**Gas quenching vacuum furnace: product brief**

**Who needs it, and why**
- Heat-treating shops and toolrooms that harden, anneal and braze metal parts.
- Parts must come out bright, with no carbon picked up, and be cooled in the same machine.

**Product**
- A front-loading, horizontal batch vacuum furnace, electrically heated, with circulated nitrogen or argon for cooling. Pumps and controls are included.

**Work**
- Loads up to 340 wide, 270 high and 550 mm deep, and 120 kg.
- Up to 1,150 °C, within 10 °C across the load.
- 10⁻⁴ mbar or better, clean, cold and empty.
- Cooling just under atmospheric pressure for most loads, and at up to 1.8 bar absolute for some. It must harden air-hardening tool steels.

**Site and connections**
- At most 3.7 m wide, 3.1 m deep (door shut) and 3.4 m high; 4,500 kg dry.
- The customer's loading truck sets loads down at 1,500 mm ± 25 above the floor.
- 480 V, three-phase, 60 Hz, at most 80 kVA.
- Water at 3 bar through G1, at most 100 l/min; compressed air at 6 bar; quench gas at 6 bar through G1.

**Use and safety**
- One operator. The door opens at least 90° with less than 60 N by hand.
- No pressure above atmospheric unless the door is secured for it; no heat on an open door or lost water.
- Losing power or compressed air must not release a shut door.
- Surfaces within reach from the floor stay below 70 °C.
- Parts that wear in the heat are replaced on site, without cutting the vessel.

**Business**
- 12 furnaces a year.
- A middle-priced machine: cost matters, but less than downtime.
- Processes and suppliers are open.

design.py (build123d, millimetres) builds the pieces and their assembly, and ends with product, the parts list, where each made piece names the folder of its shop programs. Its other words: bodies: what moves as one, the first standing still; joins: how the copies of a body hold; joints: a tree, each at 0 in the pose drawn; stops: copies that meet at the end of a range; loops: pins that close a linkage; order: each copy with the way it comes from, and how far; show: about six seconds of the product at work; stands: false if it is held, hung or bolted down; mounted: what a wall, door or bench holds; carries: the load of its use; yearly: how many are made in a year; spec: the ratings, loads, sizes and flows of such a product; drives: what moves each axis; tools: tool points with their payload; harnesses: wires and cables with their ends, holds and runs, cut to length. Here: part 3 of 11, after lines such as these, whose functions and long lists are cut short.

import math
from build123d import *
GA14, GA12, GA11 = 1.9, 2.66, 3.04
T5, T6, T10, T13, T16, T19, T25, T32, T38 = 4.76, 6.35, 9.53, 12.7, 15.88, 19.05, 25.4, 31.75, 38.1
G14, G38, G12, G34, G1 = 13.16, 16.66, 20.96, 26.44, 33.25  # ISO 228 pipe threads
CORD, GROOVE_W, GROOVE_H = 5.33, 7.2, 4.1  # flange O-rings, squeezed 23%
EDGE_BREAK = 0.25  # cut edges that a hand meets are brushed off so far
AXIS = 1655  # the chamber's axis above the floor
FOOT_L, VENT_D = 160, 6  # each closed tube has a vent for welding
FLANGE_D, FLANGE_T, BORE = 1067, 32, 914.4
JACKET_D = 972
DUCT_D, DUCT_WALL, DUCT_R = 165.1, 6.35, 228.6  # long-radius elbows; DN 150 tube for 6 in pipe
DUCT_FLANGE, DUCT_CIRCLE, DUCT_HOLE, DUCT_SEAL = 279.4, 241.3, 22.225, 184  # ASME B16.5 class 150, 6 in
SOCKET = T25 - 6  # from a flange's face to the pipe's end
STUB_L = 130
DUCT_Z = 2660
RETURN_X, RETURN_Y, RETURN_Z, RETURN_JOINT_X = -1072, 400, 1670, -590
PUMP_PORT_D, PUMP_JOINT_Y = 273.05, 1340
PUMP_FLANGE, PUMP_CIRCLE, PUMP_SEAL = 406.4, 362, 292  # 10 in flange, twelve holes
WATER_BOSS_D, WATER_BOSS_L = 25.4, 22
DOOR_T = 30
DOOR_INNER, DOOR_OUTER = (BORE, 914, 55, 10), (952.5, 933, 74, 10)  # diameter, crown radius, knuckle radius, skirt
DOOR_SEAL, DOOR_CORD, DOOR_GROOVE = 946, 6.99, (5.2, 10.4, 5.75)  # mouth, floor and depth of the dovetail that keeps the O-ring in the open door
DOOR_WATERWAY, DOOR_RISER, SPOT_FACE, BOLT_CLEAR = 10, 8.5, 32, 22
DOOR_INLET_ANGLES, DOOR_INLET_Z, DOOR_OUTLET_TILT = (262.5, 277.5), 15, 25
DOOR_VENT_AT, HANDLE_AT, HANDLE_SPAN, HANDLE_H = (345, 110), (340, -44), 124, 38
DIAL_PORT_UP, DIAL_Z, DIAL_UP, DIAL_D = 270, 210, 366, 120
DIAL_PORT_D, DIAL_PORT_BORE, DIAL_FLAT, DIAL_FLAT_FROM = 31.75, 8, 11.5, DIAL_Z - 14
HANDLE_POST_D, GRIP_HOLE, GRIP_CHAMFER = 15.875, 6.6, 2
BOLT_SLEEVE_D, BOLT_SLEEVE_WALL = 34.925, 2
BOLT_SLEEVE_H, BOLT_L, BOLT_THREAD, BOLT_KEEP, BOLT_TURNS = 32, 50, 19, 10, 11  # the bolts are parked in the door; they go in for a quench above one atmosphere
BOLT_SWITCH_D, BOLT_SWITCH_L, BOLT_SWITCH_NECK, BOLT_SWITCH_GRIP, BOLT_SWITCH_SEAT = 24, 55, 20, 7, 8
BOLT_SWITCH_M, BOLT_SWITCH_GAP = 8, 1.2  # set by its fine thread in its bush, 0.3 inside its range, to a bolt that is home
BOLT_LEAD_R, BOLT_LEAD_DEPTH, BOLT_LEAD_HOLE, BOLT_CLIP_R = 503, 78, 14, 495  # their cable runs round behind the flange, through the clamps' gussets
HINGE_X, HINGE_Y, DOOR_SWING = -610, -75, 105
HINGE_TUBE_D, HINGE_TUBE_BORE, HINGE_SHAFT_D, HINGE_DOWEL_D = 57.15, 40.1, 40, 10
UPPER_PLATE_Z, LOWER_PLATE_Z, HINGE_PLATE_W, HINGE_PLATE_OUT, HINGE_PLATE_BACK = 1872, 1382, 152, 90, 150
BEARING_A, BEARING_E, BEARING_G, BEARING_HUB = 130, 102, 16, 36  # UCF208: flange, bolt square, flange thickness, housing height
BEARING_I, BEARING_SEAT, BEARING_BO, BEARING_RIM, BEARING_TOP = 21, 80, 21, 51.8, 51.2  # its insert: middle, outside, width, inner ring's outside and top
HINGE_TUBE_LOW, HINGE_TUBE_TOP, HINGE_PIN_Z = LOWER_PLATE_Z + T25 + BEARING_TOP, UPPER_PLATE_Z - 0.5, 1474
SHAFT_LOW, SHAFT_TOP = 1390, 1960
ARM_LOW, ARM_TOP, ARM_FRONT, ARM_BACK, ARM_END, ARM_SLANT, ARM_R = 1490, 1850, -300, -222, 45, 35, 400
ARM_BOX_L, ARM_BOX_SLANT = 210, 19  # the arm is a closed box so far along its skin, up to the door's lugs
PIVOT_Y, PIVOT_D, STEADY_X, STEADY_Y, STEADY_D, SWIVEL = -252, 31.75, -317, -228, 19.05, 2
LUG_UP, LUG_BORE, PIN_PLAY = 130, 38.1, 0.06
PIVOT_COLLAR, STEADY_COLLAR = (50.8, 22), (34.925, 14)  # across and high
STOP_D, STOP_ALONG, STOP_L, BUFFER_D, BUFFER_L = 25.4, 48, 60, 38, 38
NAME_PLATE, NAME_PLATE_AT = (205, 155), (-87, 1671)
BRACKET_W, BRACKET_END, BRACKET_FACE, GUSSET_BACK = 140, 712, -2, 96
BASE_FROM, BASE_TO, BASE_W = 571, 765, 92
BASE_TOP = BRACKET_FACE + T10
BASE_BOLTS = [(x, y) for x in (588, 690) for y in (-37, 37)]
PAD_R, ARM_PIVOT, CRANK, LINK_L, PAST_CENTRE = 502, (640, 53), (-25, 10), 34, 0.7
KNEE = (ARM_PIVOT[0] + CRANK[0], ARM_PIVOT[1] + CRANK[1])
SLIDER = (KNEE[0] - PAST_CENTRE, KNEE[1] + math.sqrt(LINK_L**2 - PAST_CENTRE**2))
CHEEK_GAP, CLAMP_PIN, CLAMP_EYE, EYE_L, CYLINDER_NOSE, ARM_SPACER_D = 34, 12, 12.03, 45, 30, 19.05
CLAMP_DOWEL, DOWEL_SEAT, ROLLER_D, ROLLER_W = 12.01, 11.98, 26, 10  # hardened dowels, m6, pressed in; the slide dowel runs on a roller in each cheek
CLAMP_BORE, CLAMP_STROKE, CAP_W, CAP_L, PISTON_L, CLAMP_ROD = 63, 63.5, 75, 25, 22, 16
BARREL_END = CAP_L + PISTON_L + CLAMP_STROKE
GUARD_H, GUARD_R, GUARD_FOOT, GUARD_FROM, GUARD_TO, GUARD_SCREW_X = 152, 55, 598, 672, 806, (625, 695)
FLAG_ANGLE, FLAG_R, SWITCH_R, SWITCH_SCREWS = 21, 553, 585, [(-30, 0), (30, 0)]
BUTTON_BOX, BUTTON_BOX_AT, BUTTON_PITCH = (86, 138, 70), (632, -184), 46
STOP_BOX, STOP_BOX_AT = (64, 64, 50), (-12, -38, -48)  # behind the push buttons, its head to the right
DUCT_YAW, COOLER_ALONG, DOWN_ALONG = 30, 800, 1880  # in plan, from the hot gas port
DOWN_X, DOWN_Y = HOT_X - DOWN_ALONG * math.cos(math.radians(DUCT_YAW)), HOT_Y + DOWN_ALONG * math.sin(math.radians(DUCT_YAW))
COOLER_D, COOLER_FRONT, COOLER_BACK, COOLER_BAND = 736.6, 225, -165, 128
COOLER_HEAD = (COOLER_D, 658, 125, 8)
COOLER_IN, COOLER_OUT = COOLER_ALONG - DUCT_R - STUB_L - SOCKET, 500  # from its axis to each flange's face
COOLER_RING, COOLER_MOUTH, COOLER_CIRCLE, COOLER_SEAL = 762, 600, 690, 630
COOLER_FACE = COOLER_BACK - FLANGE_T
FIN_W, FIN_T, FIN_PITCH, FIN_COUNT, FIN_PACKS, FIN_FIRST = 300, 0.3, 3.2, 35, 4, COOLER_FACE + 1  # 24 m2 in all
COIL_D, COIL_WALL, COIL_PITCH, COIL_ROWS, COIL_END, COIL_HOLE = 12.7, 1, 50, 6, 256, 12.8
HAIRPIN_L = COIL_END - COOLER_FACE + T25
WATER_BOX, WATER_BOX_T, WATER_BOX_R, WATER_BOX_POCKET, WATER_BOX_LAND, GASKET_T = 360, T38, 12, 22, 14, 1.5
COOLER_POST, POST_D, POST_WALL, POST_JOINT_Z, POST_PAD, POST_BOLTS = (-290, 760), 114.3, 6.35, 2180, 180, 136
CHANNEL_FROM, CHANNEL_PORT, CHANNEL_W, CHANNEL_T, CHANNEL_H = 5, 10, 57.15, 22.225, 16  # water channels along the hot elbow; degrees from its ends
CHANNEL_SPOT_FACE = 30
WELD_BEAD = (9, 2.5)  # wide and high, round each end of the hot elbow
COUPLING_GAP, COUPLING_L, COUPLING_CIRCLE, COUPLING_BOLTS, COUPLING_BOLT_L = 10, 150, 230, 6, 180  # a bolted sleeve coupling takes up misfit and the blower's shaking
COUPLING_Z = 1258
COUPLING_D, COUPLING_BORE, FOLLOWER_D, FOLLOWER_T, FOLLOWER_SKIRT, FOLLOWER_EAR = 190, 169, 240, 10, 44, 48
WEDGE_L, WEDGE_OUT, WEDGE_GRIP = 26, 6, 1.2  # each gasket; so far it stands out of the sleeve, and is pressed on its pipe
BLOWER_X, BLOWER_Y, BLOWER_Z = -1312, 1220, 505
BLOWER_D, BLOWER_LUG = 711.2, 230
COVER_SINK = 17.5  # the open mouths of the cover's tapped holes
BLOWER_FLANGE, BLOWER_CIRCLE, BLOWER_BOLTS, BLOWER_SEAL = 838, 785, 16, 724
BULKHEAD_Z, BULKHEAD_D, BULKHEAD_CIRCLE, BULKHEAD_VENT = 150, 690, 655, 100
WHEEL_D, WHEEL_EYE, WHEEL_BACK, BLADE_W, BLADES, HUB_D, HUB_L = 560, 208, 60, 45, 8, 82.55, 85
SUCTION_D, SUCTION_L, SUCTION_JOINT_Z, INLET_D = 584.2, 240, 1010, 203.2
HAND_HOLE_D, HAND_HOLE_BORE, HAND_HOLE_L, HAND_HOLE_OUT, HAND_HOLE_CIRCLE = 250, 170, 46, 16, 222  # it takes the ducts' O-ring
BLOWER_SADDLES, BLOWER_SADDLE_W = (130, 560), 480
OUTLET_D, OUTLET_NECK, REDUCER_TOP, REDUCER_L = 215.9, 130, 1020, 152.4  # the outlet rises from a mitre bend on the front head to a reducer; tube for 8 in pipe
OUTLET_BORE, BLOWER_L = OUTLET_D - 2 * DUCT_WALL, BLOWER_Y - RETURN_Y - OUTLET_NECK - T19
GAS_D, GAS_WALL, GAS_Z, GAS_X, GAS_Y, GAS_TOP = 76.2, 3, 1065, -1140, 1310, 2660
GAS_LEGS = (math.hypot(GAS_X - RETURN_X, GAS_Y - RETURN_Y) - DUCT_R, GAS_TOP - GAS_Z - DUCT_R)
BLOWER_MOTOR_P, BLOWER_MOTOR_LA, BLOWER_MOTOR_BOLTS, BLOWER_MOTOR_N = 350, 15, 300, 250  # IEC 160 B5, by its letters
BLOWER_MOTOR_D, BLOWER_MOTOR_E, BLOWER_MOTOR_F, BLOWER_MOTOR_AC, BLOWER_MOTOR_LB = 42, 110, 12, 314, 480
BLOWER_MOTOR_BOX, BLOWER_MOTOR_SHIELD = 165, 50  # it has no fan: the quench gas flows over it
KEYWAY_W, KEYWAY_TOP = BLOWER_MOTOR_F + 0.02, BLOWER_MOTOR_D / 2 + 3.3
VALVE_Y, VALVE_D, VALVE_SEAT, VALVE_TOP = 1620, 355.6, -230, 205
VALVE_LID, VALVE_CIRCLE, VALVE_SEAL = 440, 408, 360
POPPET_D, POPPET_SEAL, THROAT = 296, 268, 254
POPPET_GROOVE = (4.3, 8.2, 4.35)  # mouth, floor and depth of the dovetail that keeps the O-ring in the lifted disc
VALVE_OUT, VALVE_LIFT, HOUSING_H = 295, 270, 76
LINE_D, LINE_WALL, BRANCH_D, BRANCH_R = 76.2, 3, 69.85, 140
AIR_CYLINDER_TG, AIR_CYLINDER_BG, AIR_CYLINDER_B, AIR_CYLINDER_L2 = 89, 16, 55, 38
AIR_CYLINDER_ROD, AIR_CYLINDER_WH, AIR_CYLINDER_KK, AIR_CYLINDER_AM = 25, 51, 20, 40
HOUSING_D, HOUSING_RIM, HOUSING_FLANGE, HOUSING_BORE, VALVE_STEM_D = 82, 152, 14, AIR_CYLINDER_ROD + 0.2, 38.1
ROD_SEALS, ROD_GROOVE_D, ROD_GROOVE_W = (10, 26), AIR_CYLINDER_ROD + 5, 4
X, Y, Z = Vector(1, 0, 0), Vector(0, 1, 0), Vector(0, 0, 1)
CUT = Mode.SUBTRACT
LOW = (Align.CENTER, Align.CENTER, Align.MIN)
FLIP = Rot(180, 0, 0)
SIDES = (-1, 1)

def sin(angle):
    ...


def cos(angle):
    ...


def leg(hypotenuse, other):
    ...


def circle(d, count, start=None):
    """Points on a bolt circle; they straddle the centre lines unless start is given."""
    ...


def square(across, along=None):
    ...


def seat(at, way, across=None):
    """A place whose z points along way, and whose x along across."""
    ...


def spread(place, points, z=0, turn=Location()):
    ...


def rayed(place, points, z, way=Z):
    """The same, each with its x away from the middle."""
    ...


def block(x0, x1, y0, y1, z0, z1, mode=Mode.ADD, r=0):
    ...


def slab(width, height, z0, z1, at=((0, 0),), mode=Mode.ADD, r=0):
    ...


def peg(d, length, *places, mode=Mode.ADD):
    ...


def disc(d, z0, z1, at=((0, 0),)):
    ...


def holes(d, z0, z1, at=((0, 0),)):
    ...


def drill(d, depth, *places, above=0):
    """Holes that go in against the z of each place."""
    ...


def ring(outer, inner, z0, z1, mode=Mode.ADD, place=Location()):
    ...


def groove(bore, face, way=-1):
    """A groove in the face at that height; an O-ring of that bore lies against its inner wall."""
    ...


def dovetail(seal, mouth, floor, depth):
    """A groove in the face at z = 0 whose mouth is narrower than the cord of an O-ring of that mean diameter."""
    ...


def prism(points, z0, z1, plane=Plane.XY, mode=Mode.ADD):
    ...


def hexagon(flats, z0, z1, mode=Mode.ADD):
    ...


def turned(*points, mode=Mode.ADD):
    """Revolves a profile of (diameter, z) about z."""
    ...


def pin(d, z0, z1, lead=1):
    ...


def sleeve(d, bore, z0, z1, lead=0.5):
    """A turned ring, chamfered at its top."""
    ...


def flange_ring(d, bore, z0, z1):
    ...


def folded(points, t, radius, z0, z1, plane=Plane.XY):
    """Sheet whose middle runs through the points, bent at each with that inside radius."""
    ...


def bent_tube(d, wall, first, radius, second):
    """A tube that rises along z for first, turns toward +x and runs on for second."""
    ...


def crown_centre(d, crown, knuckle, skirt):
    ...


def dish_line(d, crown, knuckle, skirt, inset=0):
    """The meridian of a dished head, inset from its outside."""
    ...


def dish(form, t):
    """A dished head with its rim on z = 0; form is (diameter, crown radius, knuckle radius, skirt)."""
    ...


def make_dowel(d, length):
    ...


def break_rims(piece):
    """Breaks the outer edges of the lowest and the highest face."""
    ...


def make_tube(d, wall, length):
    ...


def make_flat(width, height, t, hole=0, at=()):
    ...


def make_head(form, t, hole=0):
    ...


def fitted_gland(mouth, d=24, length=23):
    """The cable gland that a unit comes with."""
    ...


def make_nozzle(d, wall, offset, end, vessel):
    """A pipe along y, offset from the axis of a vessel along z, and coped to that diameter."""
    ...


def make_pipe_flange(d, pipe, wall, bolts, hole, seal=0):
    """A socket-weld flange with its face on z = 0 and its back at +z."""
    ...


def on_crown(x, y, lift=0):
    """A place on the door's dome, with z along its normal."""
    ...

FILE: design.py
def make_door_flange():
    waterway = (BORE + DOOR_OUTER[0] - 2 * T5) / 4
    with BuildPart() as flange:
        turned((BORE - 2 * T6, 0), (FLANGE_D - 3, 0), (FLANGE_D, 1.5), (FLANGE_D, DOOR_T - 1.5), (FLANGE_D - 3, DOOR_T), (BORE - 2 * T6, DOOR_T))
        dovetail(DOOR_SEAL + DOOR_CORD, *DOOR_GROOVE)
        holes(20, 0, DOOR_T, DOOR_BOLTS)
        holes(BOLT_CLEAR, 0, DOOR_T - BOLT_KEEP, DOOR_BOLTS)
        peg(SPOT_FACE, 2, *DOOR_INLETS, mode=CUT)
        drill(G38, 14, *DOOR_INLETS)
        drill(DOOR_WATERWAY, FLANGE_D / 2 - waterway + 4, *DOOR_INLETS)
        holes(DOOR_RISER, DOOR_INLET_Z + 1, DOOR_T, [(waterway * cos(a), waterway * sin(a)) for a in DOOR_INLET_ANGLES])
    return flange.part


def make_door_inner_head():
    with BuildPart() as head:
        dish(DOOR_INNER, T6)
        holes(DIAL_PORT_D, 0, 250, [(0, DIAL_PORT_UP)])
    return head.part


def make_door_outer_head():
    with BuildPart() as head:
        dish(DOOR_OUTER, T5)
        holes(DIAL_PORT_D, 0, 250, [(0, DIAL_PORT_UP)])
        drill(WATER_BOSS_D, 30, *[Pos(0, 0, -DOOR_T) * p for p in (DOOR_OUTLET, DOOR_VENT)])
        drill(HANDLE_POST_D, 20, *spread(Pos(0, 0, -DOOR_T) * on_crown(*HANDLE_AT), HANDLE_POSTS))
    return head.part


def make_dial_port():
    with BuildPart() as port:
        pin(DIAL_PORT_D, 138, DIAL_Z + 16)
        holes(DIAL_PORT_BORE, 138, DIAL_Z)
        block(-16, 16, DIAL_FLAT, 16, DIAL_FLAT_FROM, DIAL_Z + 16, CUT)
        drill(G14, 18, seat((0, DIAL_FLAT, DIAL_Z), Y))
    return port.part


def gauge_case(d, deep):
    turned((0, -deep / 2), (d - 10, -deep / 2), (d - 10, deep / 2 - 12), (d, deep / 2 - 12), (d, deep / 2 - 3), (d - 6, deep / 2), (d - 16, deep / 2), (d - 16, deep / 2 - 6), (0, deep / 2 - 6))


def make_door_gauge():
    with BuildPart() as gauge:
        gauge_case(DIAL_D, 40)
        block(-11, 11, DIAL_SHOULDER.position.Y, -50, -11, 11)
        peg(G14, 13, DIAL_SHOULDER)
    return gauge.part


def make_dial(d):
    with BuildPart() as dial:
        disc(d - 16, 0, 1.5)
        with BuildSketch(Plane.XY.offset(1.5)):
            with PolarLocations(0.42 * (d - 16), 16, -45, 270, endpoint=True):
                Rectangle(d / 14, 1)
        extrude(amount=-0.5, mode=CUT)
        disc(3, 1.5, 4)  # arbor
    return dial.part


def make_pointer(d):
    with BuildPart() as pointer:
        prism([(-d / 10, -2), (0.33 * d, -0.5), (0.33 * d, 0.5), (-d / 10, 2)], 0, 1.5)
        disc(d / 10, 0, 2.5)
        holes(3, 0, 2.5)
    return pointer.part


def make_bolt_sleeve():
    return make_tube(BOLT_SLEEVE_D, BOLT_SLEEVE_WALL, BOLT_SLEEVE_H)


def make_door_bolt():
    with BuildPart() as bolt:
        turned((0, -BOLT_L), (17, -BOLT_L), (20, 1.5 - BOLT_L), (20, BOLT_THREAD - BOLT_L), (16, BOLT_THREAD + 2 - BOLT_L), (16, 0), (30, 0), (30, 18), (26, 20), (0, 20))
        hexagon(17, 9, 20, CUT)
    return bolt.part


def make_bolt_switch():
    """It sits behind a door bolt, and senses its tip only in the last eighth of a turn; its head swivels."""
    with BuildPart() as switch:
        disc(BOLT_SWITCH_M, BOLT_L - DOOR_T - FLANGE_T + BOLT_SWITCH_GAP, BOLT_SWITCH_NECK)
        disc(20, -BOLT_SWITCH_GRIP, 0)  # mounting bush
        hexagon(BOLT_SWITCH_D, 0, BOLT_SWITCH_SEAT)
        hexagon(13, BOLT_SWITCH_SEAT, BOLT_SWITCH_SEAT + 4)  # lock nut
        disc(BOLT_SWITCH_D, BOLT_SWITCH_NECK, BOLT_SWITCH_L)
        for entry in BOLT_SWITCH_ENTRIES:
            fitted_gland(entry, 12, 10)
    return switch.part


def make_handle_post():
    with BuildPart() as post:
        disc(HANDLE_POST_D, -6, HANDLE_H)
        holes(6, HANDLE_H - 16, HANDLE_H)
    return post.part


def make_handle_grip():
    with BuildPart() as grip:
        slab(20, HANDLE_SPAN + 22, 0, T10, r=9)
        chamfer(grip.edges().group_by(Axis.Z)[-1], GRIP_CHAMFER)
        holes(GRIP_HOLE, 0, T10, HANDLE_POSTS)
    return grip.part


def make_door_flag():
    return make_flat(145, 31.75, T6)


def make_switch_bracket():
    with BuildPart() as bracket:
        block(JACKET_D / 2 + 10 - SWITCH_R, 45, -19.05, 19.05, -T6, 0)
        holes(5.5, -T6, 0, SWITCH_SCREWS)
    return bracket.part


def make_door_switch():
    with BuildPart() as switch:
        slab(84, 30, 0, 40, r=3)
        disc(26, 40, FLANGE_T + DOOR_T - 6, [(22, 0)])
        fitted_gland(DOOR_SWITCH_ENTRY, 12)
        holes(5, 0, 10, SWITCH_SCREWS)
    return switch.part


def make_door_lug():
    swing = -STEADY_X * sin(SWIVEL)
    with BuildPart() as lug:
        prism([(-350, -100), (-350, -257), (-230, -283), (32, -283), (32, -100)], 0, T19)
        holes(2 * leg(DOOR_OUTER[1], LUG_UP), 0, T19, [(0, -DOOR_T - crown_centre(*DOOR_OUTER))])
        holes(LUG_BORE, 0, T19, [(0, PIVOT_Y)])
        with BuildSketch():
            with Locations((STEADY_X, STEADY_Y)):
                SlotOverall(STEADY_D + 2 * swing, STEADY_D + 1, rotation=90 + math.degrees(math.atan2(STEADY_Y - PIVOT_Y, STEADY_X)))
        extrude(amount=T19, mode=CUT)
    return lug.part


def make_lug_bush():
    with BuildPart() as bush:
        sleeve(LUG_BORE + 0.05, PIVOT_D + 0.05, 0, T19, 1)
    return bush.part


# ---- Hinge arm; x and y are taken from the hinge
def arm_line(out):
    """Start, corner and end of the arm's skin, so far outside its inner face."""
    r, front = HINGE_TUBE_D / 2 + out, ARM_FRONT + T6 - out - HINGE_Y
    start = (-r * sin(ARM_SLANT), -r * cos(ARM_SLANT))
    return [start, (start[0] + (start[1] - front) * cos(ARM_SLANT) / sin(ARM_SLANT), front), (ARM_END - HINGE_X, front)]


def make_arm_skin(brushed=True):
    with BuildPart() as skin:
        folded(arm_line(T6 / 2), T6, ARM_R, ARM_LOW, ARM_TOP)
        if brushed:
            chamfer(skin.faces().filter_by(Plane.XY).edges() + skin.edges().filter_by(Axis.Z).group_by(Axis.X)[-1], EDGE_BREAK)
    return skin.part


def make_arm_rib():
    start, corner, end = arm_line(0)
    back = ARM_BACK - HINGE_Y
    with BuildPart() as rib:
        with BuildSketch() as outline:
            Polygon(start, corner, (end[0] - T6, end[1]), (end[0] - T6, back), (440, back), (150, -30), (15, 24), align=None)
            fillet(outline.vertices().sort_by_distance((*corner, 0))[0], ARM_R)
        extrude(amount=T13)
        holes(HINGE_TUBE_D, 0, T13)
        holes(PIVOT_D, 0, T13, [(-HINGE_X, PIVOT_Y - HINGE_Y)])
        holes(STEADY_D, 0, T13, [(STEADY_X - HINGE_X, STEADY_Y - HINGE_Y)])
    return rib.part


def make_arm_back():
    """It runs from the hinge tube to the skin, between the ribs, so that the door's weight can't twist the arm."""
    back, along = (Vector(cos(a), -sin(a)) for a in (ARM_BOX_SLANT, ARM_SLANT))
    corner, foot = back * (ARM_BOX_L / back.dot(along)), Vector(*arm_line(0)[0]) + along * ARM_BOX_L
    with BuildPart() as plate:
        folded([back * (HINGE_TUBE_D / 2), corner, foot], T5, T5, ARM_LOW + T13, ARM_TOP - T13)
        drill(VENT_D, 2 * T5, seat((corner + foot) / 2 + along * T5 + Z * (ARM_LOW + 3 * T13), along))
    return plate.part


def make_arm_end():
    with BuildPart() as end:
        slab(ARM_BACK - ARM_FRONT - T6, ARM_TOP - ARM_LOW, 0, T6)
        break_rims(end)
    return end.part


def make_hinge_tube():
    with BuildPart() as tube:
        ring(HINGE_TUBE_D, HINGE_TUBE_BORE, HINGE_TUBE_LOW, HINGE_TUBE_TOP)
        drill(HINGE_DOWEL_D, 80, seat((0, -40, HINGE_PIN_Z), -Y))
    return tube.part

def make_hinge_shaft():
    with BuildPart() as shaft:
        pin(HINGE_SHAFT_D, SHAFT_LOW, SHAFT_TOP, 2)
        drill(HINGE_DOWEL_D, 80, seat((0, -40, HINGE_PIN_Z), -Y))
    return shaft.part


def make_hinge_plate(z):
    half, behind, back = HINGE_PLATE_W / 2, FLANGE_T - HINGE_Y, HINGE_PLATE_BACK - HINGE_Y
    notch = round(-HINGE_X - leg(FLANGE_D / 2, abs(AXIS - z - T25 / 2) - T25 / 2)) - 1  # it passes the flange's rim
    with BuildPart() as plate:
        prism([(-HINGE_PLATE_OUT, -70), (half, -70), (half, behind - 28), (notch, behind - 28), (notch, behind), (300, behind), (300, back), (half, back), (-HINGE_PLATE_OUT, 70)], 0, T25)
        peg(JACKET_D, back, seat((-HINGE_X, 0, AXIS - z), Y), mode=CUT)
        holes(HINGE_SHAFT_D + 4, 0, T25)
        holes(14, 0, T25, square(BEARING_E))  # UCF208
    return plate.part


def make_upper_hinge_plate():
    return make_hinge_plate(UPPER_PLATE_Z)


def make_lower_hinge_plate():
    return make_hinge_plate(LOWER_PLATE_Z)


def make_door_stop():
    return make_dowel(STOP_D, STOP_L)


def make_door_buffer():
    return make_tube(BUFFER_D, (BUFFER_D - STOP_D + 0.4) / 2, BUFFER_L)


def make_arm_pin(d, collar):
    with BuildPart() as ground:
        pin(d - PIN_PLAY, ARM_LOW - ARM_TOP - collar[1] - 2, collar[1] + 2, 1.5)
    return ground.part


def make_pivot_pin():
    return make_arm_pin(PIVOT_D, PIVOT_COLLAR)


def make_steady_pin():
    return make_arm_pin(STEADY_D, STEADY_COLLAR)


def make_collar(d, size):
    outer, high = size
    with BuildPart() as collar:
        sleeve(outer, d, 0, high, 1)
        drill(8, outer / 2, seat((0, -outer / 2, high / 2), -Y), above=1)
    return collar.part


def make_pivot_collar():
    return make_collar(PIVOT_D, PIVOT_COLLAR)


def make_steady_collar():
    return make_collar(STEADY_D, STEADY_COLLAR)


def make_thrust_washer():
    return make_tube(PIVOT_COLLAR[0], (PIVOT_COLLAR[0] - 32) / 2, AXIS - LUG_UP - T19 - ARM_LOW - T13)


def make_name_plate(size=NAME_PLATE):
    with BuildPart() as plate:
        slab(*size, 0, GA11, r=size[1] / 14)
    return plate.part


def make_bearing_housing():
    with BuildPart() as housing:
        slab(BEARING_A, BEARING_A, 0, BEARING_G, r=(BEARING_A - BEARING_E) / 2)
        fillet(housing.edges().group_by(Axis.Z)[-1], 1.5)
        turned((0, BEARING_G), (99, BEARING_G), (92, BEARING_HUB), (0, BEARING_HUB))
        peg(7, 57, seat((0, 0, 27), -Y))  # grease nipple
        with Locations((0, 0, BEARING_I)):
            Sphere(BEARING_SEAT / 2 + 0.05, mode=CUT)  # the insert swivels in this seat
        slab(BEARING_SEAT + 0.1, BEARING_BO + 0.6, 0, BEARING_I, mode=CUT)  # and goes in here, turned on edge
        holes(109, 0, 5.5)
        holes(16, 0, BEARING_G, square(BEARING_E))
    return housing.part


def make_bearing_outer_ring():
    with BuildPart() as outer:
        with Locations((0, 0, BEARING_I)):
            Sphere(BEARING_SEAT / 2)
            Cylinder(BEARING_SEAT, BEARING_BO, mode=Mode.INTERSECT)
            Cylinder(BEARING_RIM / 2 + 0.05, BEARING_BO, mode=CUT)
        with Locations(*[(0, 0, BEARING_I + s * BEARING_BO / 2) for s in SIDES]):
            Cylinder(0.2 * BEARING_RIM + 0.3 * BEARING_SEAT, 2.4, mode=CUT)  # the seals lie a little deep
    return outer.part


def make_bearing_inner_ring():
    with BuildPart() as inner:
        ring(BEARING_RIM, HINGE_SHAFT_D, 2, BEARING_TOP)
        for z in (BEARING_I - BEARING_BO / 2, BEARING_I + BEARING_BO / 2 - 1.15):
            ring(68, BEARING_RIM, z, z + 1.15)  # flingers
        drill(8, 10, *RING_SCREWS)
    return inner.part


# ---- Clamps; cheeks, arm and links lie flat, with y toward the operator
def make_clamp_bracket():
    with BuildPart() as bracket:
        block(500, BRACKET_END, -BRACKET_W / 2, BRACKET_W / 2, -T19, 0)
        holes(FLANGE_D, -T19, 0)
        holes(8, -T19, 0, BASE_BOLTS)
        drill(5, 14, *GUARD_SCREWS)
    return bracket.part


def make_bracket_gusset():
    under = BRACKET_FACE - T19
    with BuildPart() as gusset:
        prism([(FLANGE_D / 2 + 1, under), (BRACKET_END - 10, under), (BRACKET_END - 10, under - 15), (JACKET_D / 2 + 60, -GUSSET_BACK), (JACKET_D / 2, -GUSSET_BACK),
               (JACKET_D / 2, -FLANGE_T - 10), (JACKET_D / 2 + 10, -FLANGE_T), (FLANGE_D / 2 + 1, -FLANGE_T)], -T13 / 2, T13 / 2)
        holes(BOLT_LEAD_HOLE, -T13, T13, [(BOLT_LEAD_R, -BOLT_LEAD_DEPTH)])
    return gusset.part


def make_clamp_base():
    with BuildPart() as base:
        block(BASE_FROM, BASE_TO, -BASE_W / 2, BASE_W / 2, 0, T10, r=3)
        holes(9, 0, T10, BASE_BOLTS)
    return base.part


def make_clamp_cheek():
    top, end = SLIDER[1] + 25, BASE_TO - T13
    with BuildPart() as cheek:
        prism([(604, BASE_TOP), (end, BASE_TOP), (end, top), (600, top), (590, top - 10), (590, top - 40), (604, top - 58)], -T10 / 2, T10 / 2)
        holes(DOWEL_SEAT, -T10, T10, [ARM_PIVOT])
        with BuildSketch():
            with Locations((SLIDER[0] + CLAMP_STROKE / 2, SLIDER[1])):
                SlotCenterToCenter(CLAMP_STROKE + 2, ROLLER_D + 0.1)
        extrude(amount=T10, both=True, mode=CUT)
    return cheek.part


def make_clamp_end():
    with BuildPart() as end:
        block(-CAP_W / 2 - 3, CAP_W / 2 + 3, BASE_TOP - SLIDER[1], CAP_W / 2, -T13, 0)
        holes(CYLINDER_NOSE, -T13, 0)  # M30x1.5 for the cylinder's nose
    return end.part


def make_clamp_arm():
    x, y = ARM_PIVOT
    with BuildPart() as arm:
        prism([(PAD_R - 12, y - 11), (PAD_R + 30, y - 11), (x - 40, y - 15), (x, y - 15), (x, y + 15), (KNEE[0] + 4, KNEE[1] + 11), (KNEE[0] - 14, KNEE[1] + 11),
               (PAD_R + 30, y + 11), (PAD_R - 12, y + 11)], -T19 / 2, T19 / 2)
        disc(30, -T19 / 2, T19 / 2, [ARM_PIVOT])
        holes(CLAMP_EYE, -T19, T19, [ARM_PIVOT])
        holes(DOWEL_SEAT, -T19, T19, [KNEE])
        drill(10, 22, seat((PAD_R, y + 11, 0), Y))
    return arm.part


def make_toggle_link():
    with BuildPart() as link:
        with BuildSketch():
            with Locations((0, LINK_L / 2)):
                SlotCenterToCenter(LINK_L, 23, rotation=90)
        extrude(amount=T6 / 2, both=True)
        holes(CLAMP_EYE, -T6, T6, [(0, 0), (0, LINK_L)])
    return link.part


def make_arm_spacer():
    with BuildPart() as spacer:
        ring(ARM_SPACER_D, CLAMP_PIN + 0.2, -3.65, 3.65)
    return spacer.part


def make_track_roller():
    with BuildPart() as roller:
        pin(ROLLER_D, -ROLLER_W / 2, ROLLER_W / 2, 0.5)
        holes(CLAMP_PIN, -ROLLER_W / 2, ROLLER_W / 2)
        for s in SIDES:
            ring(CLAMP_PIN + 6, CLAMP_PIN + 4, s * ROLLER_W / 2, s * (ROLLER_W / 2 - 0.5), CUT)  # the outer ring turns here
    return roller.part


def make_rod_eye():
    with BuildPart() as eye:
        block(0, EYE_L, -11, 11, -T19 / 2, T19 / 2)
        disc(22, -T19 / 2, T19 / 2)
        holes(DOWEL_SEAT, -T19, T19)
        drill(12, 24, seat((EYE_L, 0, 0), X))
    return eye.part


def make_clamp_cylinder():
    with BuildPart() as caps:
        slab(CAP_W, CAP_W, 0, CAP_L, r=4)
        slab(CAP_W, CAP_W, BARREL_END, BARREL_END + CAP_L, r=4)
        disc(8, CAP_L, BARREL_END, square(58))  # tie rods
        disc(13, BARREL_END + CAP_L, BARREL_END + CAP_L + 7, square(58))
        disc(CYLINDER_NOSE, -T13, 0)
        holes(CLAMP_ROD + 0.1, -T13, CAP_L)
        drill(G14, 16, *CYLINDER_PORTS)
        holes(5, CAP_L / 2, BARREL_END + CAP_L / 2, [(0, 25)])
    return caps.part


def make_clamp_switches():
    """Two reed switches on a clip that grips a tie rod."""
    x, y = square(58)[1]
    with BuildPart() as switches:
        disc(12, CAP_L, BARREL_END, [(x, y)])
        for entry in CLAMP_SWITCH_ENTRIES:
            block(entry.position.X, x - 5, y - 22, y + 3, entry.position.Z - 10, entry.position.Z + 10)
        holes(8, CAP_L, BARREL_END, [(x, y)])
        block(x, x + 6, y - 4, y + 4, CAP_L, BARREL_END, CUT)
    return switches.part


def make_clamp_sensor():
    """Two reed switches with one lead, on the same clip."""
    x, y = square(58)[1]
    with BuildPart() as sensor:
        disc(12, CAP_L, BARREL_END, [(x, y)])
        block(CLAMP_SENSOR_ENTRY.position.X, x - 5, y - 14, y + 3, CAP_L + 1, BARREL_END - 1)
        holes(8, CAP_L, BARREL_END, [(x, y)])
        block(x, x + 6, y - 4, y + 4, CAP_L, BARREL_END, CUT)
    return sensor.part


def make_clamp_barrel():
    return make_tube(CLAMP_BORE + 5, 2.5, BARREL_END - CAP_L)


def make_clamp_piston():
    shoulder = SLIDER[0] + EYE_L - BASE_TO
    with BuildPart() as piston:
        turned((0, shoulder - 18), (12, shoulder - 18), (12, shoulder), (CLAMP_ROD, shoulder), (CLAMP_ROD, CAP_L), (CLAMP_BORE - 0.1, CAP_L),
               (CLAMP_BORE - 0.1, CAP_L + PISTON_L), (0, CAP_L + PISTON_L))
    return piston.part


def make_air_fitting(through):
    start = -24 if through else -7
    with BuildPart() as fitting:
        disc(G14, -8, 0)
        hexagon(17, 0, 5)
        disc(12, 5, 16)
        peg(19, 24 - start, seat((start, 0, 16), X))
        holes(6, -8, 16)
        drill(8, 48 if through else 28, seat((24, 0, 16), X))
    return fitting.part


def make_clamp_guard():
    half = (BRACKET_W + GA14) / 2
    with BuildPart() as guard:
        folded([(half, -T19), (half, GUARD_H), (-half, GUARD_H), (-half, -T19)], GA14, GUARD_R, GUARD_FOOT, GUARD_TO, Plane.YZ)
        prism([(GUARD_FOOT, 5), (GUARD_FROM, GUARD_H - GUARD_R - 8), (GUARD_FROM, 2 * GUARD_H), (GUARD_FOOT, 2 * GUARD_H)], -BRACKET_W, BRACKET_W, Plane.XZ, CUT)
        block(BASE_TO - 10, GUARD_TO, -BRACKET_W, BRACKET_W, -T19, 70, CUT)  # the hoses pass here
        drill(5.5, 1, *GUARD_SCREWS, above=2 * GA14)
    return guard.part


def wall_screws(size):
    return [(0, s * (size[1] / 2 - 12)) for s in SIDES]


def wall_box(size):
    """A small enclosure with a lid, screwed on from behind."""
    wide, high, deep = size
    slab(wide - 2, high - 2, 0, deep - 8, r=4)
    slab(wide, high, deep - 8, deep, r=5)
    holes(5, 0, 12, wall_screws(size))


def make_button_plate():
    with BuildPart() as plate:
        block(-56, 44, -BUTTON_BOX[1] / 2 - 2, -BUTTON_BOX_AT[1] - 45, -T5, 0, r=3)
        holes(5.5, -T5, 0, wall_screws(BUTTON_BOX))
    return plate.part


def make_button_box():
    with BuildPart() as box:
        wall_box(BUTTON_BOX)
        holes(22.3, 25, BUTTON_BOX[2], BUTTONS)
        holes(7, BUTTON_BOX[2] - 2, BUTTON_BOX[2], square(BUTTON_BOX[0] - 16, BUTTON_BOX[1] - 16))
        drill(25, 14, BUTTON_ENTRY)
    return box.part


def make_button_bezel():
    with BuildPart() as bezel:
        turned((0, -40), (22, -40), (22, 0), (35, 0), (35, 9), (32, 12), (25, 12), (25, 3), (0, 3))
    return bezel.part


def make_button_cap():
    return make_dowel(24, 8)


def make_stop_bracket():
    wide, high, _ = STOP_BOX
    with BuildPart() as bracket:
        block(STOP_BOX_AT[2] + T5, wide / 2, -high / 2, high / 2, -T5, 0)
        holes(5.5, -T5, 0, wall_screws(STOP_BOX))
    return bracket.part


def make_stop_box():
    with BuildPart() as box:
        wall_box(STOP_BOX)
        fitted_gland(STOP_BOX_ENTRY, 14, 14)
    return box.part


def make_stop_head():
    with BuildPart() as head:
        add(make_stop_button())
        split(bisect_by=Plane.XY)
    return head.part


# ---- Gas cooler and ducts
def make_cooler_shell():
    with BuildPart() as shell:
        ring(COOLER_D, COOLER_D - 2 * T6, COOLER_BACK, COOLER_FRONT, place=Rot(0, 0, 90))
        drill(DUCT_D, 2 * COOLER_D, seat((COOLER_D, 0, 0), X))
    return shell.part


def make_cooler_head():
    return make_head(COOLER_HEAD, T6)


def make_cooler_band():
    with BuildPart() as band:
        ring(COOLER_D + 2 * T10, COOLER_D, 0, 25.4)
        break_rims(band)
    return band.part


def make_cooler_inlet():
    return make_nozzle(DUCT_D, DUCT_WALL, 0, COOLER_IN - SOCKET, COOLER_D - 2 * T6)


def make_cooler_outlet():
    return make_nozzle(DUCT_D, DUCT_WALL, 0, COOLER_OUT - SOCKET, COOLER_D - 2 * T6)


def make_cooler_ring():
    with BuildPart() as flange:
        flange_ring(COOLER_RING, COOLER_MOUTH, 0, FLANGE_T)
        groove(COOLER_SEAL, 0, 1)
        holes(16, 0, 25, COOLER_BOLTS)
    return flange.part


def make_cooler_cover():
    with BuildPart() as cover:
        flange_ring(COOLER_RING, 0, 0, T25)
        holes(18, 0, T25, COOLER_BOLTS)
        holes(COIL_HOLE, 0, T25, COIL_TUBES)
        holes(10, 5, T25, WATER_BOX_SCREWS)
    return cover.part


def make_cooler_partition():
    """It parts the inlet side from the outlet side, so that all gas crosses the fins."""
    edges = dish_line(*COOLER_HEAD, T6 + 0.02)
    r, back = COOLER_D / 2 - T6 - 0.02, COOLER_BACK - COOLER_FRONT
    mouth, cover = COOLER_MOUTH / 2 - 0.5, COOLER_FACE + 0.5 - COOLER_FRONT
    with BuildPart() as partition:
        with BuildSketch():
            with BuildLine():
                add(edges)
                Polyline((r, 0), (r, back), (mouth, back), (mouth, cover), (0, cover), edges[-1] @ 1)
            make_face()
            mirror(about=Plane.YZ)
        extrude(amount=GA11 / 2, both=True)
        block(-FIN_W / 2 - 1, FIN_W / 2 + 1, cover, FIN_FIRST + (FIN_PACKS * FIN_COUNT - 1) * FIN_PITCH + 1 - COOLER_FRONT, -GA11, GA11, CUT)
    return partition.part


def make_fin_pack():
    high = (FIN_COUNT - 1) * FIN_PITCH + FIN_T
    with BuildPart() as pack:
        slab(FIN_W, FIN_W, 0, high)
        with Locations(*[(0, 0, FIN_T + k * FIN_PITCH) for k in range(FIN_COUNT - 1)]):
            Box(FIN_W + 2, FIN_W - 2 * FIN_T, FIN_PITCH - FIN_T, align=LOW, mode=CUT)
        disc(COIL_D + 2 * FIN_T, 0, high, COIL_TUBES)  # each fin's drawn collars reach the next
        holes(COIL_D, 0, high, COIL_TUBES)
    return pack.part


def make_hairpin():
    with BuildPart() as tube:
        with BuildSketch() as section:
            with Locations((0, COIL_PITCH / 2)):
                Circle(COIL_D / 2)
                Circle(COIL_D / 2 - COIL_WALL, mode=CUT)
        revolve(axis=Axis.X, revolution_arc=180)
        for s in SIDES:
            ring(COIL_D, COIL_D - 2 * COIL_WALL, -HAIRPIN_L, 0, place=Pos(0, s * COIL_PITCH / 2, 0))
    return tube.part


def water_box_pockets(depth):
    """Inlet, turns and outlet of the coil's six passes."""
    long = COIL_ROWS * COIL_PITCH - WATER_BOX_LAND
    slab(long, COIL_PITCH - WATER_BOX_LAND, 0, depth, WATER_BOX_PORTS, CUT, WATER_BOX_R)
    slab(long, 2 * COIL_PITCH - WATER_BOX_LAND, 0, depth, [(0, s * COIL_PITCH) for s in SIDES], CUT, WATER_BOX_R)


def make_water_box():
    with BuildPart() as box:
        slab(WATER_BOX, WATER_BOX, 0, WATER_BOX_T, r=WATER_BOX_R)
        water_box_pockets(WATER_BOX_POCKET)
        holes(11, 0, WATER_BOX_T, WATER_BOX_SCREWS)
        holes(G34, 0, WATER_BOX_T, WATER_BOX_PORTS)
        break_rims(box)
    return box.part


def make_water_box_gasket():
    with BuildPart() as gasket:
        slab(WATER_BOX, WATER_BOX, 0, GASKET_T, r=WATER_BOX_R)
        water_box_pockets(GASKET_T)
        holes(11, 0, GASKET_T, WATER_BOX_SCREWS)
    return gasket.part


def make_cooler_post():
    return make_nozzle(POST_D, POST_WALL, COOLER_POST[0], POST_JOINT_Z - T13 - AXIS, JACKET_D)


def make_cooler_foot():
    return make_nozzle(POST_D, POST_WALL, -FOOT_ON_COOLER.X, DUCT_Z - POST_JOINT_Z - T13, COOLER_D)


def make_post_pad():
    return make_flat(POST_PAD, POST_PAD, T13, 14, square(POST_BOLTS) + [(0, 0)])


def make_duct(length):
    return make_tube(DUCT_D, DUCT_WALL, length)


def make_elbow_stub():
    return make_duct(STUB_L)


def make_cross_duct():
    return make_duct(DOWN_ALONG - DUCT_R - COOLER_ALONG - COOLER_OUT - SOCKET)


def make_down_duct():
    return make_duct(DUCT_Z - DUCT_R - SUCTION_JOINT_Z - SOCKET)


def make_return_duct():
    return make_duct(RETURN_JOINT_X - SOCKET - RETURN_X - DUCT_R)


def make_return_stub():
    return make_duct(RETURN_Z - DUCT_R - COUPLING_Z - COUPLING_GAP / 2)


def make_duct_elbow():
    with BuildPart() as elbow:
        bent_tube(DUCT_D, DUCT_WALL, 0, DUCT_R, 0)
    return elbow.part


def make_hot_elbow():
    """With the beads of its two butt welds."""
    (wide, high), root = WELD_BEAD, DUCT_D / 2 - 0.5
    with BuildPart() as elbow:
        bent_tube(DUCT_D, DUCT_WALL, 0, DUCT_R, 0)
        for end in (Plane.XY, Plane((DUCT_R, 0, DUCT_R), x_dir=Z, z_dir=-X)):
            with BuildSketch(Plane(end.origin, x_dir=end.x_dir, z_dir=-end.y_dir)) as bead:
                with BuildLine():
                    ThreePointArc((root, 0), (DUCT_D / 2 + high, wide / 2), (root, wide))
                    Line((root, wide), (root, 0))
                make_face()
            revolve(bead.sketch, Axis(end.origin, end.z_dir))
    return elbow.part


def on_elbow(along, around, lift):
    """A place on an elbow: so many degrees along the bend, and around the pipe from its back."""
    normal = Vector(-cos(around), sin(around), 0)
    return Pos(DUCT_R, 0, 0) * Rot(0, along, 0) * Pos(-DUCT_R, 0, 0) * seat(normal * (DUCT_D / 2 + lift), normal, Z)


def channel_ports(around):
    return [on_elbow(along, around, CHANNEL_H - 1) for along in (CHANNEL_PORT, 90 - CHANNEL_PORT)]


def make_channel(around):
    with BuildPart() as channel:
        for wide, high, start, floor, mode in ((CHANNEL_W, CHANNEL_H, CHANNEL_FROM, DUCT_D / 2, Mode.ADD), (CHANNEL_W - 16, 4, CHANNEL_FROM + 2, DUCT_D / 2 - 5, CUT)):
            with BuildSketch(Plane(Pos(DUCT_R, 0, 0) * Rot(0, start, 0) * Pos(-DUCT_R, 0, 0) * Rot(0, 0, 180 - around))):
                Rectangle(DUCT_D / 2 + high, wide, align=(Align.MIN, Align.CENTER))
                Circle(floor, mode=CUT)
            revolve(axis=Axis((DUCT_R, 0, 0), Y), revolution_arc=90 - 2 * start, mode=mode)
        drill(G38, 13, *channel_ports(around))
        peg(CHANNEL_SPOT_FACE, 2, *channel_ports(around), mode=CUT)
    return channel.part


def make_back_channel():
    return make_channel(0)


def make_side_channel():
    return make_channel(90)


def make_coupling_sleeve():
    """Its mouths are flared for the wedge gaskets."""
    end = COUPLING_L / 2 - FOLLOWER_T - WEDGE_OUT
    half = [(COUPLING_BORE, end + WEDGE_OUT - WEDGE_L), (COUPLING_D - 5, end), (COUPLING_D, end)]
    with BuildPart() as middle:
        turned(*half, *[(d, -z) for d, z in reversed(half)])
    return middle.part


def make_coupling_gasket():
    """As it sits, wedged between pipe, sleeve and follower."""
    bore = DUCT_D - 2 * WEDGE_GRIP
    with BuildPart() as gasket:
        turned((bore, 0), (COUPLING_D - 5, 0), (COUPLING_D - 5, -WEDGE_OUT), (COUPLING_BORE, -WEDGE_L), (bore, -WEDGE_L))
    return gasket.part


def make_coupling_follower():
    """A cup with an ear for each bolt; its skirt arches over the bolts."""
    bolts, low = COUPLING_HOLES, FOLLOWER_T - FOLLOWER_SKIRT
    with BuildPart() as follower:
        turned((COUPLING_BORE, 0), (COUPLING_D + 1, 0), (COUPLING_D + 1, low), (FOLLOWER_D, low), (FOLLOWER_D, 0), (FOLLOWER_D - 16, FOLLOWER_T), (COUPLING_BORE, FOLLOWER_T))
        for place in rayed(Pos(), bolts, 0):
            with BuildSketch(Plane(place * seat((-14, 0, 0), X, Y))) as arch:
                Polygon((-48, low - 1), (48, low - 1), (16, 0), (-16, 0), align=None)
                fillet(arch.vertices().group_by(Axis.Y)[-1], 18)
            extrude(arch.sketch, 40, mode=CUT)
        disc(FOLLOWER_EAR, 0, FOLLOWER_T, bolts)
        holes(14, 0, FOLLOWER_T, bolts)
    return follower.part


def make_gas_riser():
    with BuildPart() as riser:
        bent_tube(GAS_D, GAS_WALL, GAS_LEGS[0], DUCT_R, GAS_LEGS[1])
        peg(DUCT_D, 200, seat((-100, 0, 0), X, Y), mode=CUT)
    return riser.part


def make_backfill_valve():
    with BuildPart() as valve:
        turned((0, 30), (GAS_D - 2 * GAS_WALL, 30), (GAS_D - 2 * GAS_WALL, 0), (GAS_D, 0), (GAS_D, 25), (96, 35), (96, 85), (60, 95), (60, 135), (0, 135))
        peg(46, 70, seat((0, 0, 60), Y))
        fitted_gland(BACKFILL_ENTRY, 12)
        drill(G1, 20, seat((0, 70, 60), Y))
    return valve.part


# ---- Blower
def make_blower_drum():
    with BuildPart() as drum:
        ring(BLOWER_D, BLOWER_D - 2 * T6, SOCKET, BLOWER_L, place=Rot(0, 0, -90))
        drill(HAND_HOLE_D, 60, MOTOR_PORT)
    return drum.part


def make_blower_head():
    """It is flat, so that the outlet pipe can rise close before it."""
    with BuildPart() as head:
        disc(BLOWER_D + 12, 0, T19)
        holes(OUTLET_BORE, 0, T19, [(RETURN_X - BLOWER_X, 0)])
        break_rims(head)
    return head.part


def make_blower_flange():
    return make_pipe_flange(BLOWER_FLANGE, BLOWER_D, T6, COVER_BOLTS, 18, BLOWER_SEAL)


def make_blower_cover():
    with BuildPart() as cover:
        flange_ring(BLOWER_FLANGE, INLET_D - 2 * T5, -T25, 0)
        with Locations(*spread(Pos(), COVER_BOLTS, -T25, FLIP)):
            CounterSinkHole(16 / 2, COVER_SINK / 2, T25, counter_sink_angle=90)
    return cover.part


def make_inlet_ring():
    return make_tube(INLET_D, T5, WHEEL_BACK - BLADE_W + 2)


def make_suction_box():
    with BuildPart() as box:
        ring(SUCTION_D, SUCTION_D - 2 * T6, -T25 - SUCTION_L, -T25)
        peg(DUCT_D, SUCTION_D, seat((DOWN_X - BLOWER_X, 0, BLOWER_Y - DOWN_Y), Y), mode=CUT)
    return box.part


def make_suction_end():
    with BuildPart() as end:
        disc(SUCTION_D + 12, -T13, 0)
        break_rims(end)
    return end.part


def make_suction_nozzle():
    return make_nozzle(DUCT_D, DUCT_WALL, DOWN_X - BLOWER_X, SUCTION_JOINT_Z - SOCKET - BLOWER_Z, SUCTION_D - 2 * T6)


def make_mitred_pipe(length):
    """It runs along z from the corner of the bend, whose inside is toward +x."""
    with BuildPart() as pipe:
        ring(OUTLET_D, OUTLET_BORE, -OUTLET_D, length)
        split(bisect_by=Plane((0, 0, 0), z_dir=(-1, 0, 1)))
    return pipe.part


def make_outlet_neck():
    return make_mitred_pipe(OUTLET_NECK)


def make_outlet_pipe():
    return make_mitred_pipe(REDUCER_TOP - REDUCER_L - BLOWER_Z)


def make_outlet_reducer():
    outside = [(DUCT_D, 0), (DUCT_D, -10), (OUTLET_D, -75), (OUTLET_D, -REDUCER_L)]
    with BuildPart() as reducer:
        with BuildSketch(Plane.XZ) as section:
            Polygon(*[(d / 2, z) for d, z in outside], *[(d / 2 - DUCT_WALL, z) for d, z in reversed(outside)], align=None)
            fillet(section.vertices().filter_by_position(Axis.Y, 1 - REDUCER_L, -1), 40)
        revolve(axis=Axis.Z)
    return reducer.part


def make_outlet_nozzle():
    with BuildPart() as nozzle:
        ring(DUCT_D, DUCT_D - 2 * DUCT_WALL, 0, COUPLING_Z - COUPLING_GAP / 2 - REDUCER_TOP)
        peg(GAS_D - 2 * GAS_WALL, DUCT_D, seat((0, 0, GAS_Z - REDUCER_TOP), Y), mode=CUT)
    return nozzle.part


def make_blower_saddle():
    with BuildPart() as saddle:
        block(-BLOWER_SADDLE_W / 2, BLOWER_SADDLE_W / 2, T10 - BLOWER_Z, -275, -T13 / 2, T13 / 2)
        holes(BLOWER_D, -T13, T13)
        break_rims(saddle)
    return saddle.part


def make_blower_foot():
    with BuildPart() as foot:
        add(make_flat(BLOWER_SADDLE_W + 20, 127, T10, 18, square(BLOWER_SADDLE_W - 60, 76)))
        break_rims(foot)
    return foot.part


def make_bulkhead_ring():
    with BuildPart() as ledge:
        ring(BLOWER_D - 2 * T6, 620, 0, T19)
        holes(12, 0, T19, circle(BULKHEAD_CIRCLE, 6, 0))
    return ledge.part


def make_bulkhead():
    with BuildPart() as bulkhead:
        ring(BULKHEAD_D, BLOWER_MOTOR_N + 0.04, -T19, 0)  # IEC 160 B5
        holes(16, -T19, 0, circle(BLOWER_MOTOR_BOLTS, 4))
        holes(14, -T19, 0, circle(BULKHEAD_CIRCLE, 6, 0))
        holes(BULKHEAD_VENT, -T19, 0, circle(510, 12))  # the gas passes on along the motor
    return bulkhead.part


def make_motor_port():
    """A hand hole: the motor's leads are drawn out of it and joined to the feedthrough before its cover goes on."""
    with BuildPart() as port:
        flange_ring(HAND_HOLE_D, HAND_HOLE_BORE, 0, HAND_HOLE_L)
        groove(DUCT_SEAL, 0, 1)
        holes(12, 0, 22, HAND_HOLE_BOLTS)
    return port.part


def make_port_cover():
    with BuildPart() as cover:
        flange_ring(HAND_HOLE_D, G1, 0, T19)
        holes(14, 0, T19, HAND_HOLE_BOLTS)
    return cover.part


def make_motor_feedthrough():
    with BuildPart() as box:
        disc(G1, -18, 0)
        hexagon(46, 0, 16)
        slab(120, 120, 16, 96, r=8)
        disc(30, -70, -18)  # terminal block
        fitted_gland(FEEDTHROUGH_ENTRY, 30)
    return box.part


def make_wheel_hub():
    with BuildPart() as hub:
        ring(HUB_D, BLOWER_MOTOR_D + 0.02, 0, HUB_L)
        block(-KEYWAY_W / 2, KEYWAY_W / 2, 0, KEYWAY_TOP, 0, HUB_L, CUT)  # keyway, DIN 6885
    return hub.part


def make_hub_cap():
    return make_tube(70, 26.5, T10)


def make_wheel_disc():
    return make_tube(WHEEL_D, (WHEEL_D - HUB_D) / 2, T6)


def make_wheel_blade():
    return make_flat((WHEEL_D - WHEEL_EYE) / 2 - 4, BLADE_W, GA11)


def make_wheel_shroud():
    return make_tube(WHEEL_D, (WHEEL_D - WHEEL_EYE) / 2, GA11)


def make_blower_motor_housing():
    back = BLOWER_MOTOR_SHIELD - BLOWER_MOTOR_LB
    with BuildPart() as housing:
        with BuildSketch(Plane.XY.offset(back)):
            Circle(BLOWER_MOTOR_AC / 2 - 19)
            with PolarLocations(BLOWER_MOTOR_AC / 2 - 12, 36):
                Rectangle(24, 5.5)
        extrude(amount=-back - 75)
        disc(BLOWER_MOTOR_N, -75, 5)
        disc(BLOWER_MOTOR_P, -BLOWER_MOTOR_LA, 0)
        holes(18.5, -BLOWER_MOTOR_LA, 0, circle(BLOWER_MOTOR_BOLTS, 4))
        block(-BLOWER_MOTOR_BOX / 2, BLOWER_MOTOR_BOX / 2, 100, 255, -95 - BLOWER_MOTOR_BOX, -95, r=6)  # terminal box
        turned((0, back), (BLOWER_MOTOR_AC - 24, back), (BLOWER_MOTOR_AC - 24, back - 15), (130, -BLOWER_MOTOR_LB), (0, -BLOWER_MOTOR_LB))  # end shield
        holes(BLOWER_MOTOR_D + 0.2, 25 - BLOWER_MOTOR_LB, 5)
    return housing.part


def make_blower_motor_shaft():
    with BuildPart() as shaft:
        pin(BLOWER_MOTOR_D, 30 - BLOWER_MOTOR_LB, BLOWER_MOTOR_E, 2)
        block(-BLOWER_MOTOR_F / 2, BLOWER_MOTOR_F / 2, 10, BLOWER_MOTOR_D / 2 + 3, 15, BLOWER_MOTOR_E - 5)  # key
        holes(16, BLOWER_MOTOR_E - 36, BLOWER_MOTOR_E)
    return shaft.part

# ---- Main valve and pumps
def make_valve_body():
    with BuildPart() as body:
        ring(VALVE_D, VALVE_D - 2 * T6, VALVE_SEAT, VALVE_TOP, place=Rot(0, 0, 135))
        peg(PUMP_PORT_D, VALVE_D, seat((0, 0, 0), -Y), mode=CUT)
        peg(LINE_D, VALVE_D, *[seat((0, 0, 0), way) for way in (X, Y, -X)], mode=CUT)
    return body.part


def make_valve_neck():
    return make_nozzle(PUMP_PORT_D, T6, 0, VALVE_Y - PUMP_JOINT_Y - SOCKET, VALVE_D - 2 * T6)


def make_valve_neck_flange():
    return make_pipe_flange(PUMP_FLANGE, PUMP_PORT_D, T6, PUMP_BOLTS, 22)


def make_valve_seat():
    with BuildPart() as plate:
        flange_ring(PUMP_FLANGE, THROAT, -FLANGE_T, 0)
        holes(20, -FLANGE_T, -7, PUMP_BOLTS)
    return plate.part


def make_valve_top_flange():
    return make_pipe_flange(VALVE_LID, VALVE_D, T6, circle(VALVE_CIRCLE, 8), 12, VALVE_SEAL)


def make_valve_lid():
    with BuildPart() as lid:
        flange_ring(VALVE_LID, 42, 0, T19)
        holes(14, 0, T19, circle(VALVE_CIRCLE, 8))
    return lid.part


def make_stem_housing():
    neck, recess, spigot = HOUSING_H - HOUSING_FLANGE, HOUSING_H - AIR_CYLINDER_L2 - 0.5, AIR_CYLINDER_B + 0.1
    with BuildPart() as housing:
        turned((HOUSING_BORE, 0), (HOUSING_D, 0), (HOUSING_D, neck), (HOUSING_RIM, neck), (HOUSING_RIM, HOUSING_H), (spigot, HOUSING_H), (spigot, recess), (HOUSING_BORE, recess))
        holes(11, neck, HOUSING_H, square(AIR_CYLINDER_TG))  # ISO 15552, size 100
        for z in ROD_SEALS:
            holes(ROD_GROOVE_D, z - ROD_GROOVE_W / 2, z + ROD_GROOVE_W / 2)
    return housing.part


def make_valve_disc():
    with BuildPart() as poppet:
        pin(POPPET_D, 0, T19)
        dovetail(POPPET_SEAL + CORD, *POPPET_GROOVE)
    return poppet.part


def make_valve_stem():
    with BuildPart() as stem:
        disc(VALVE_STEM_D, VALVE_SEAT + T19 - ROD_SHOULDER, 0)
        holes(AIR_CYLINDER_KK, -AIR_CYLINDER_AM - 6, 0)
    return stem.part
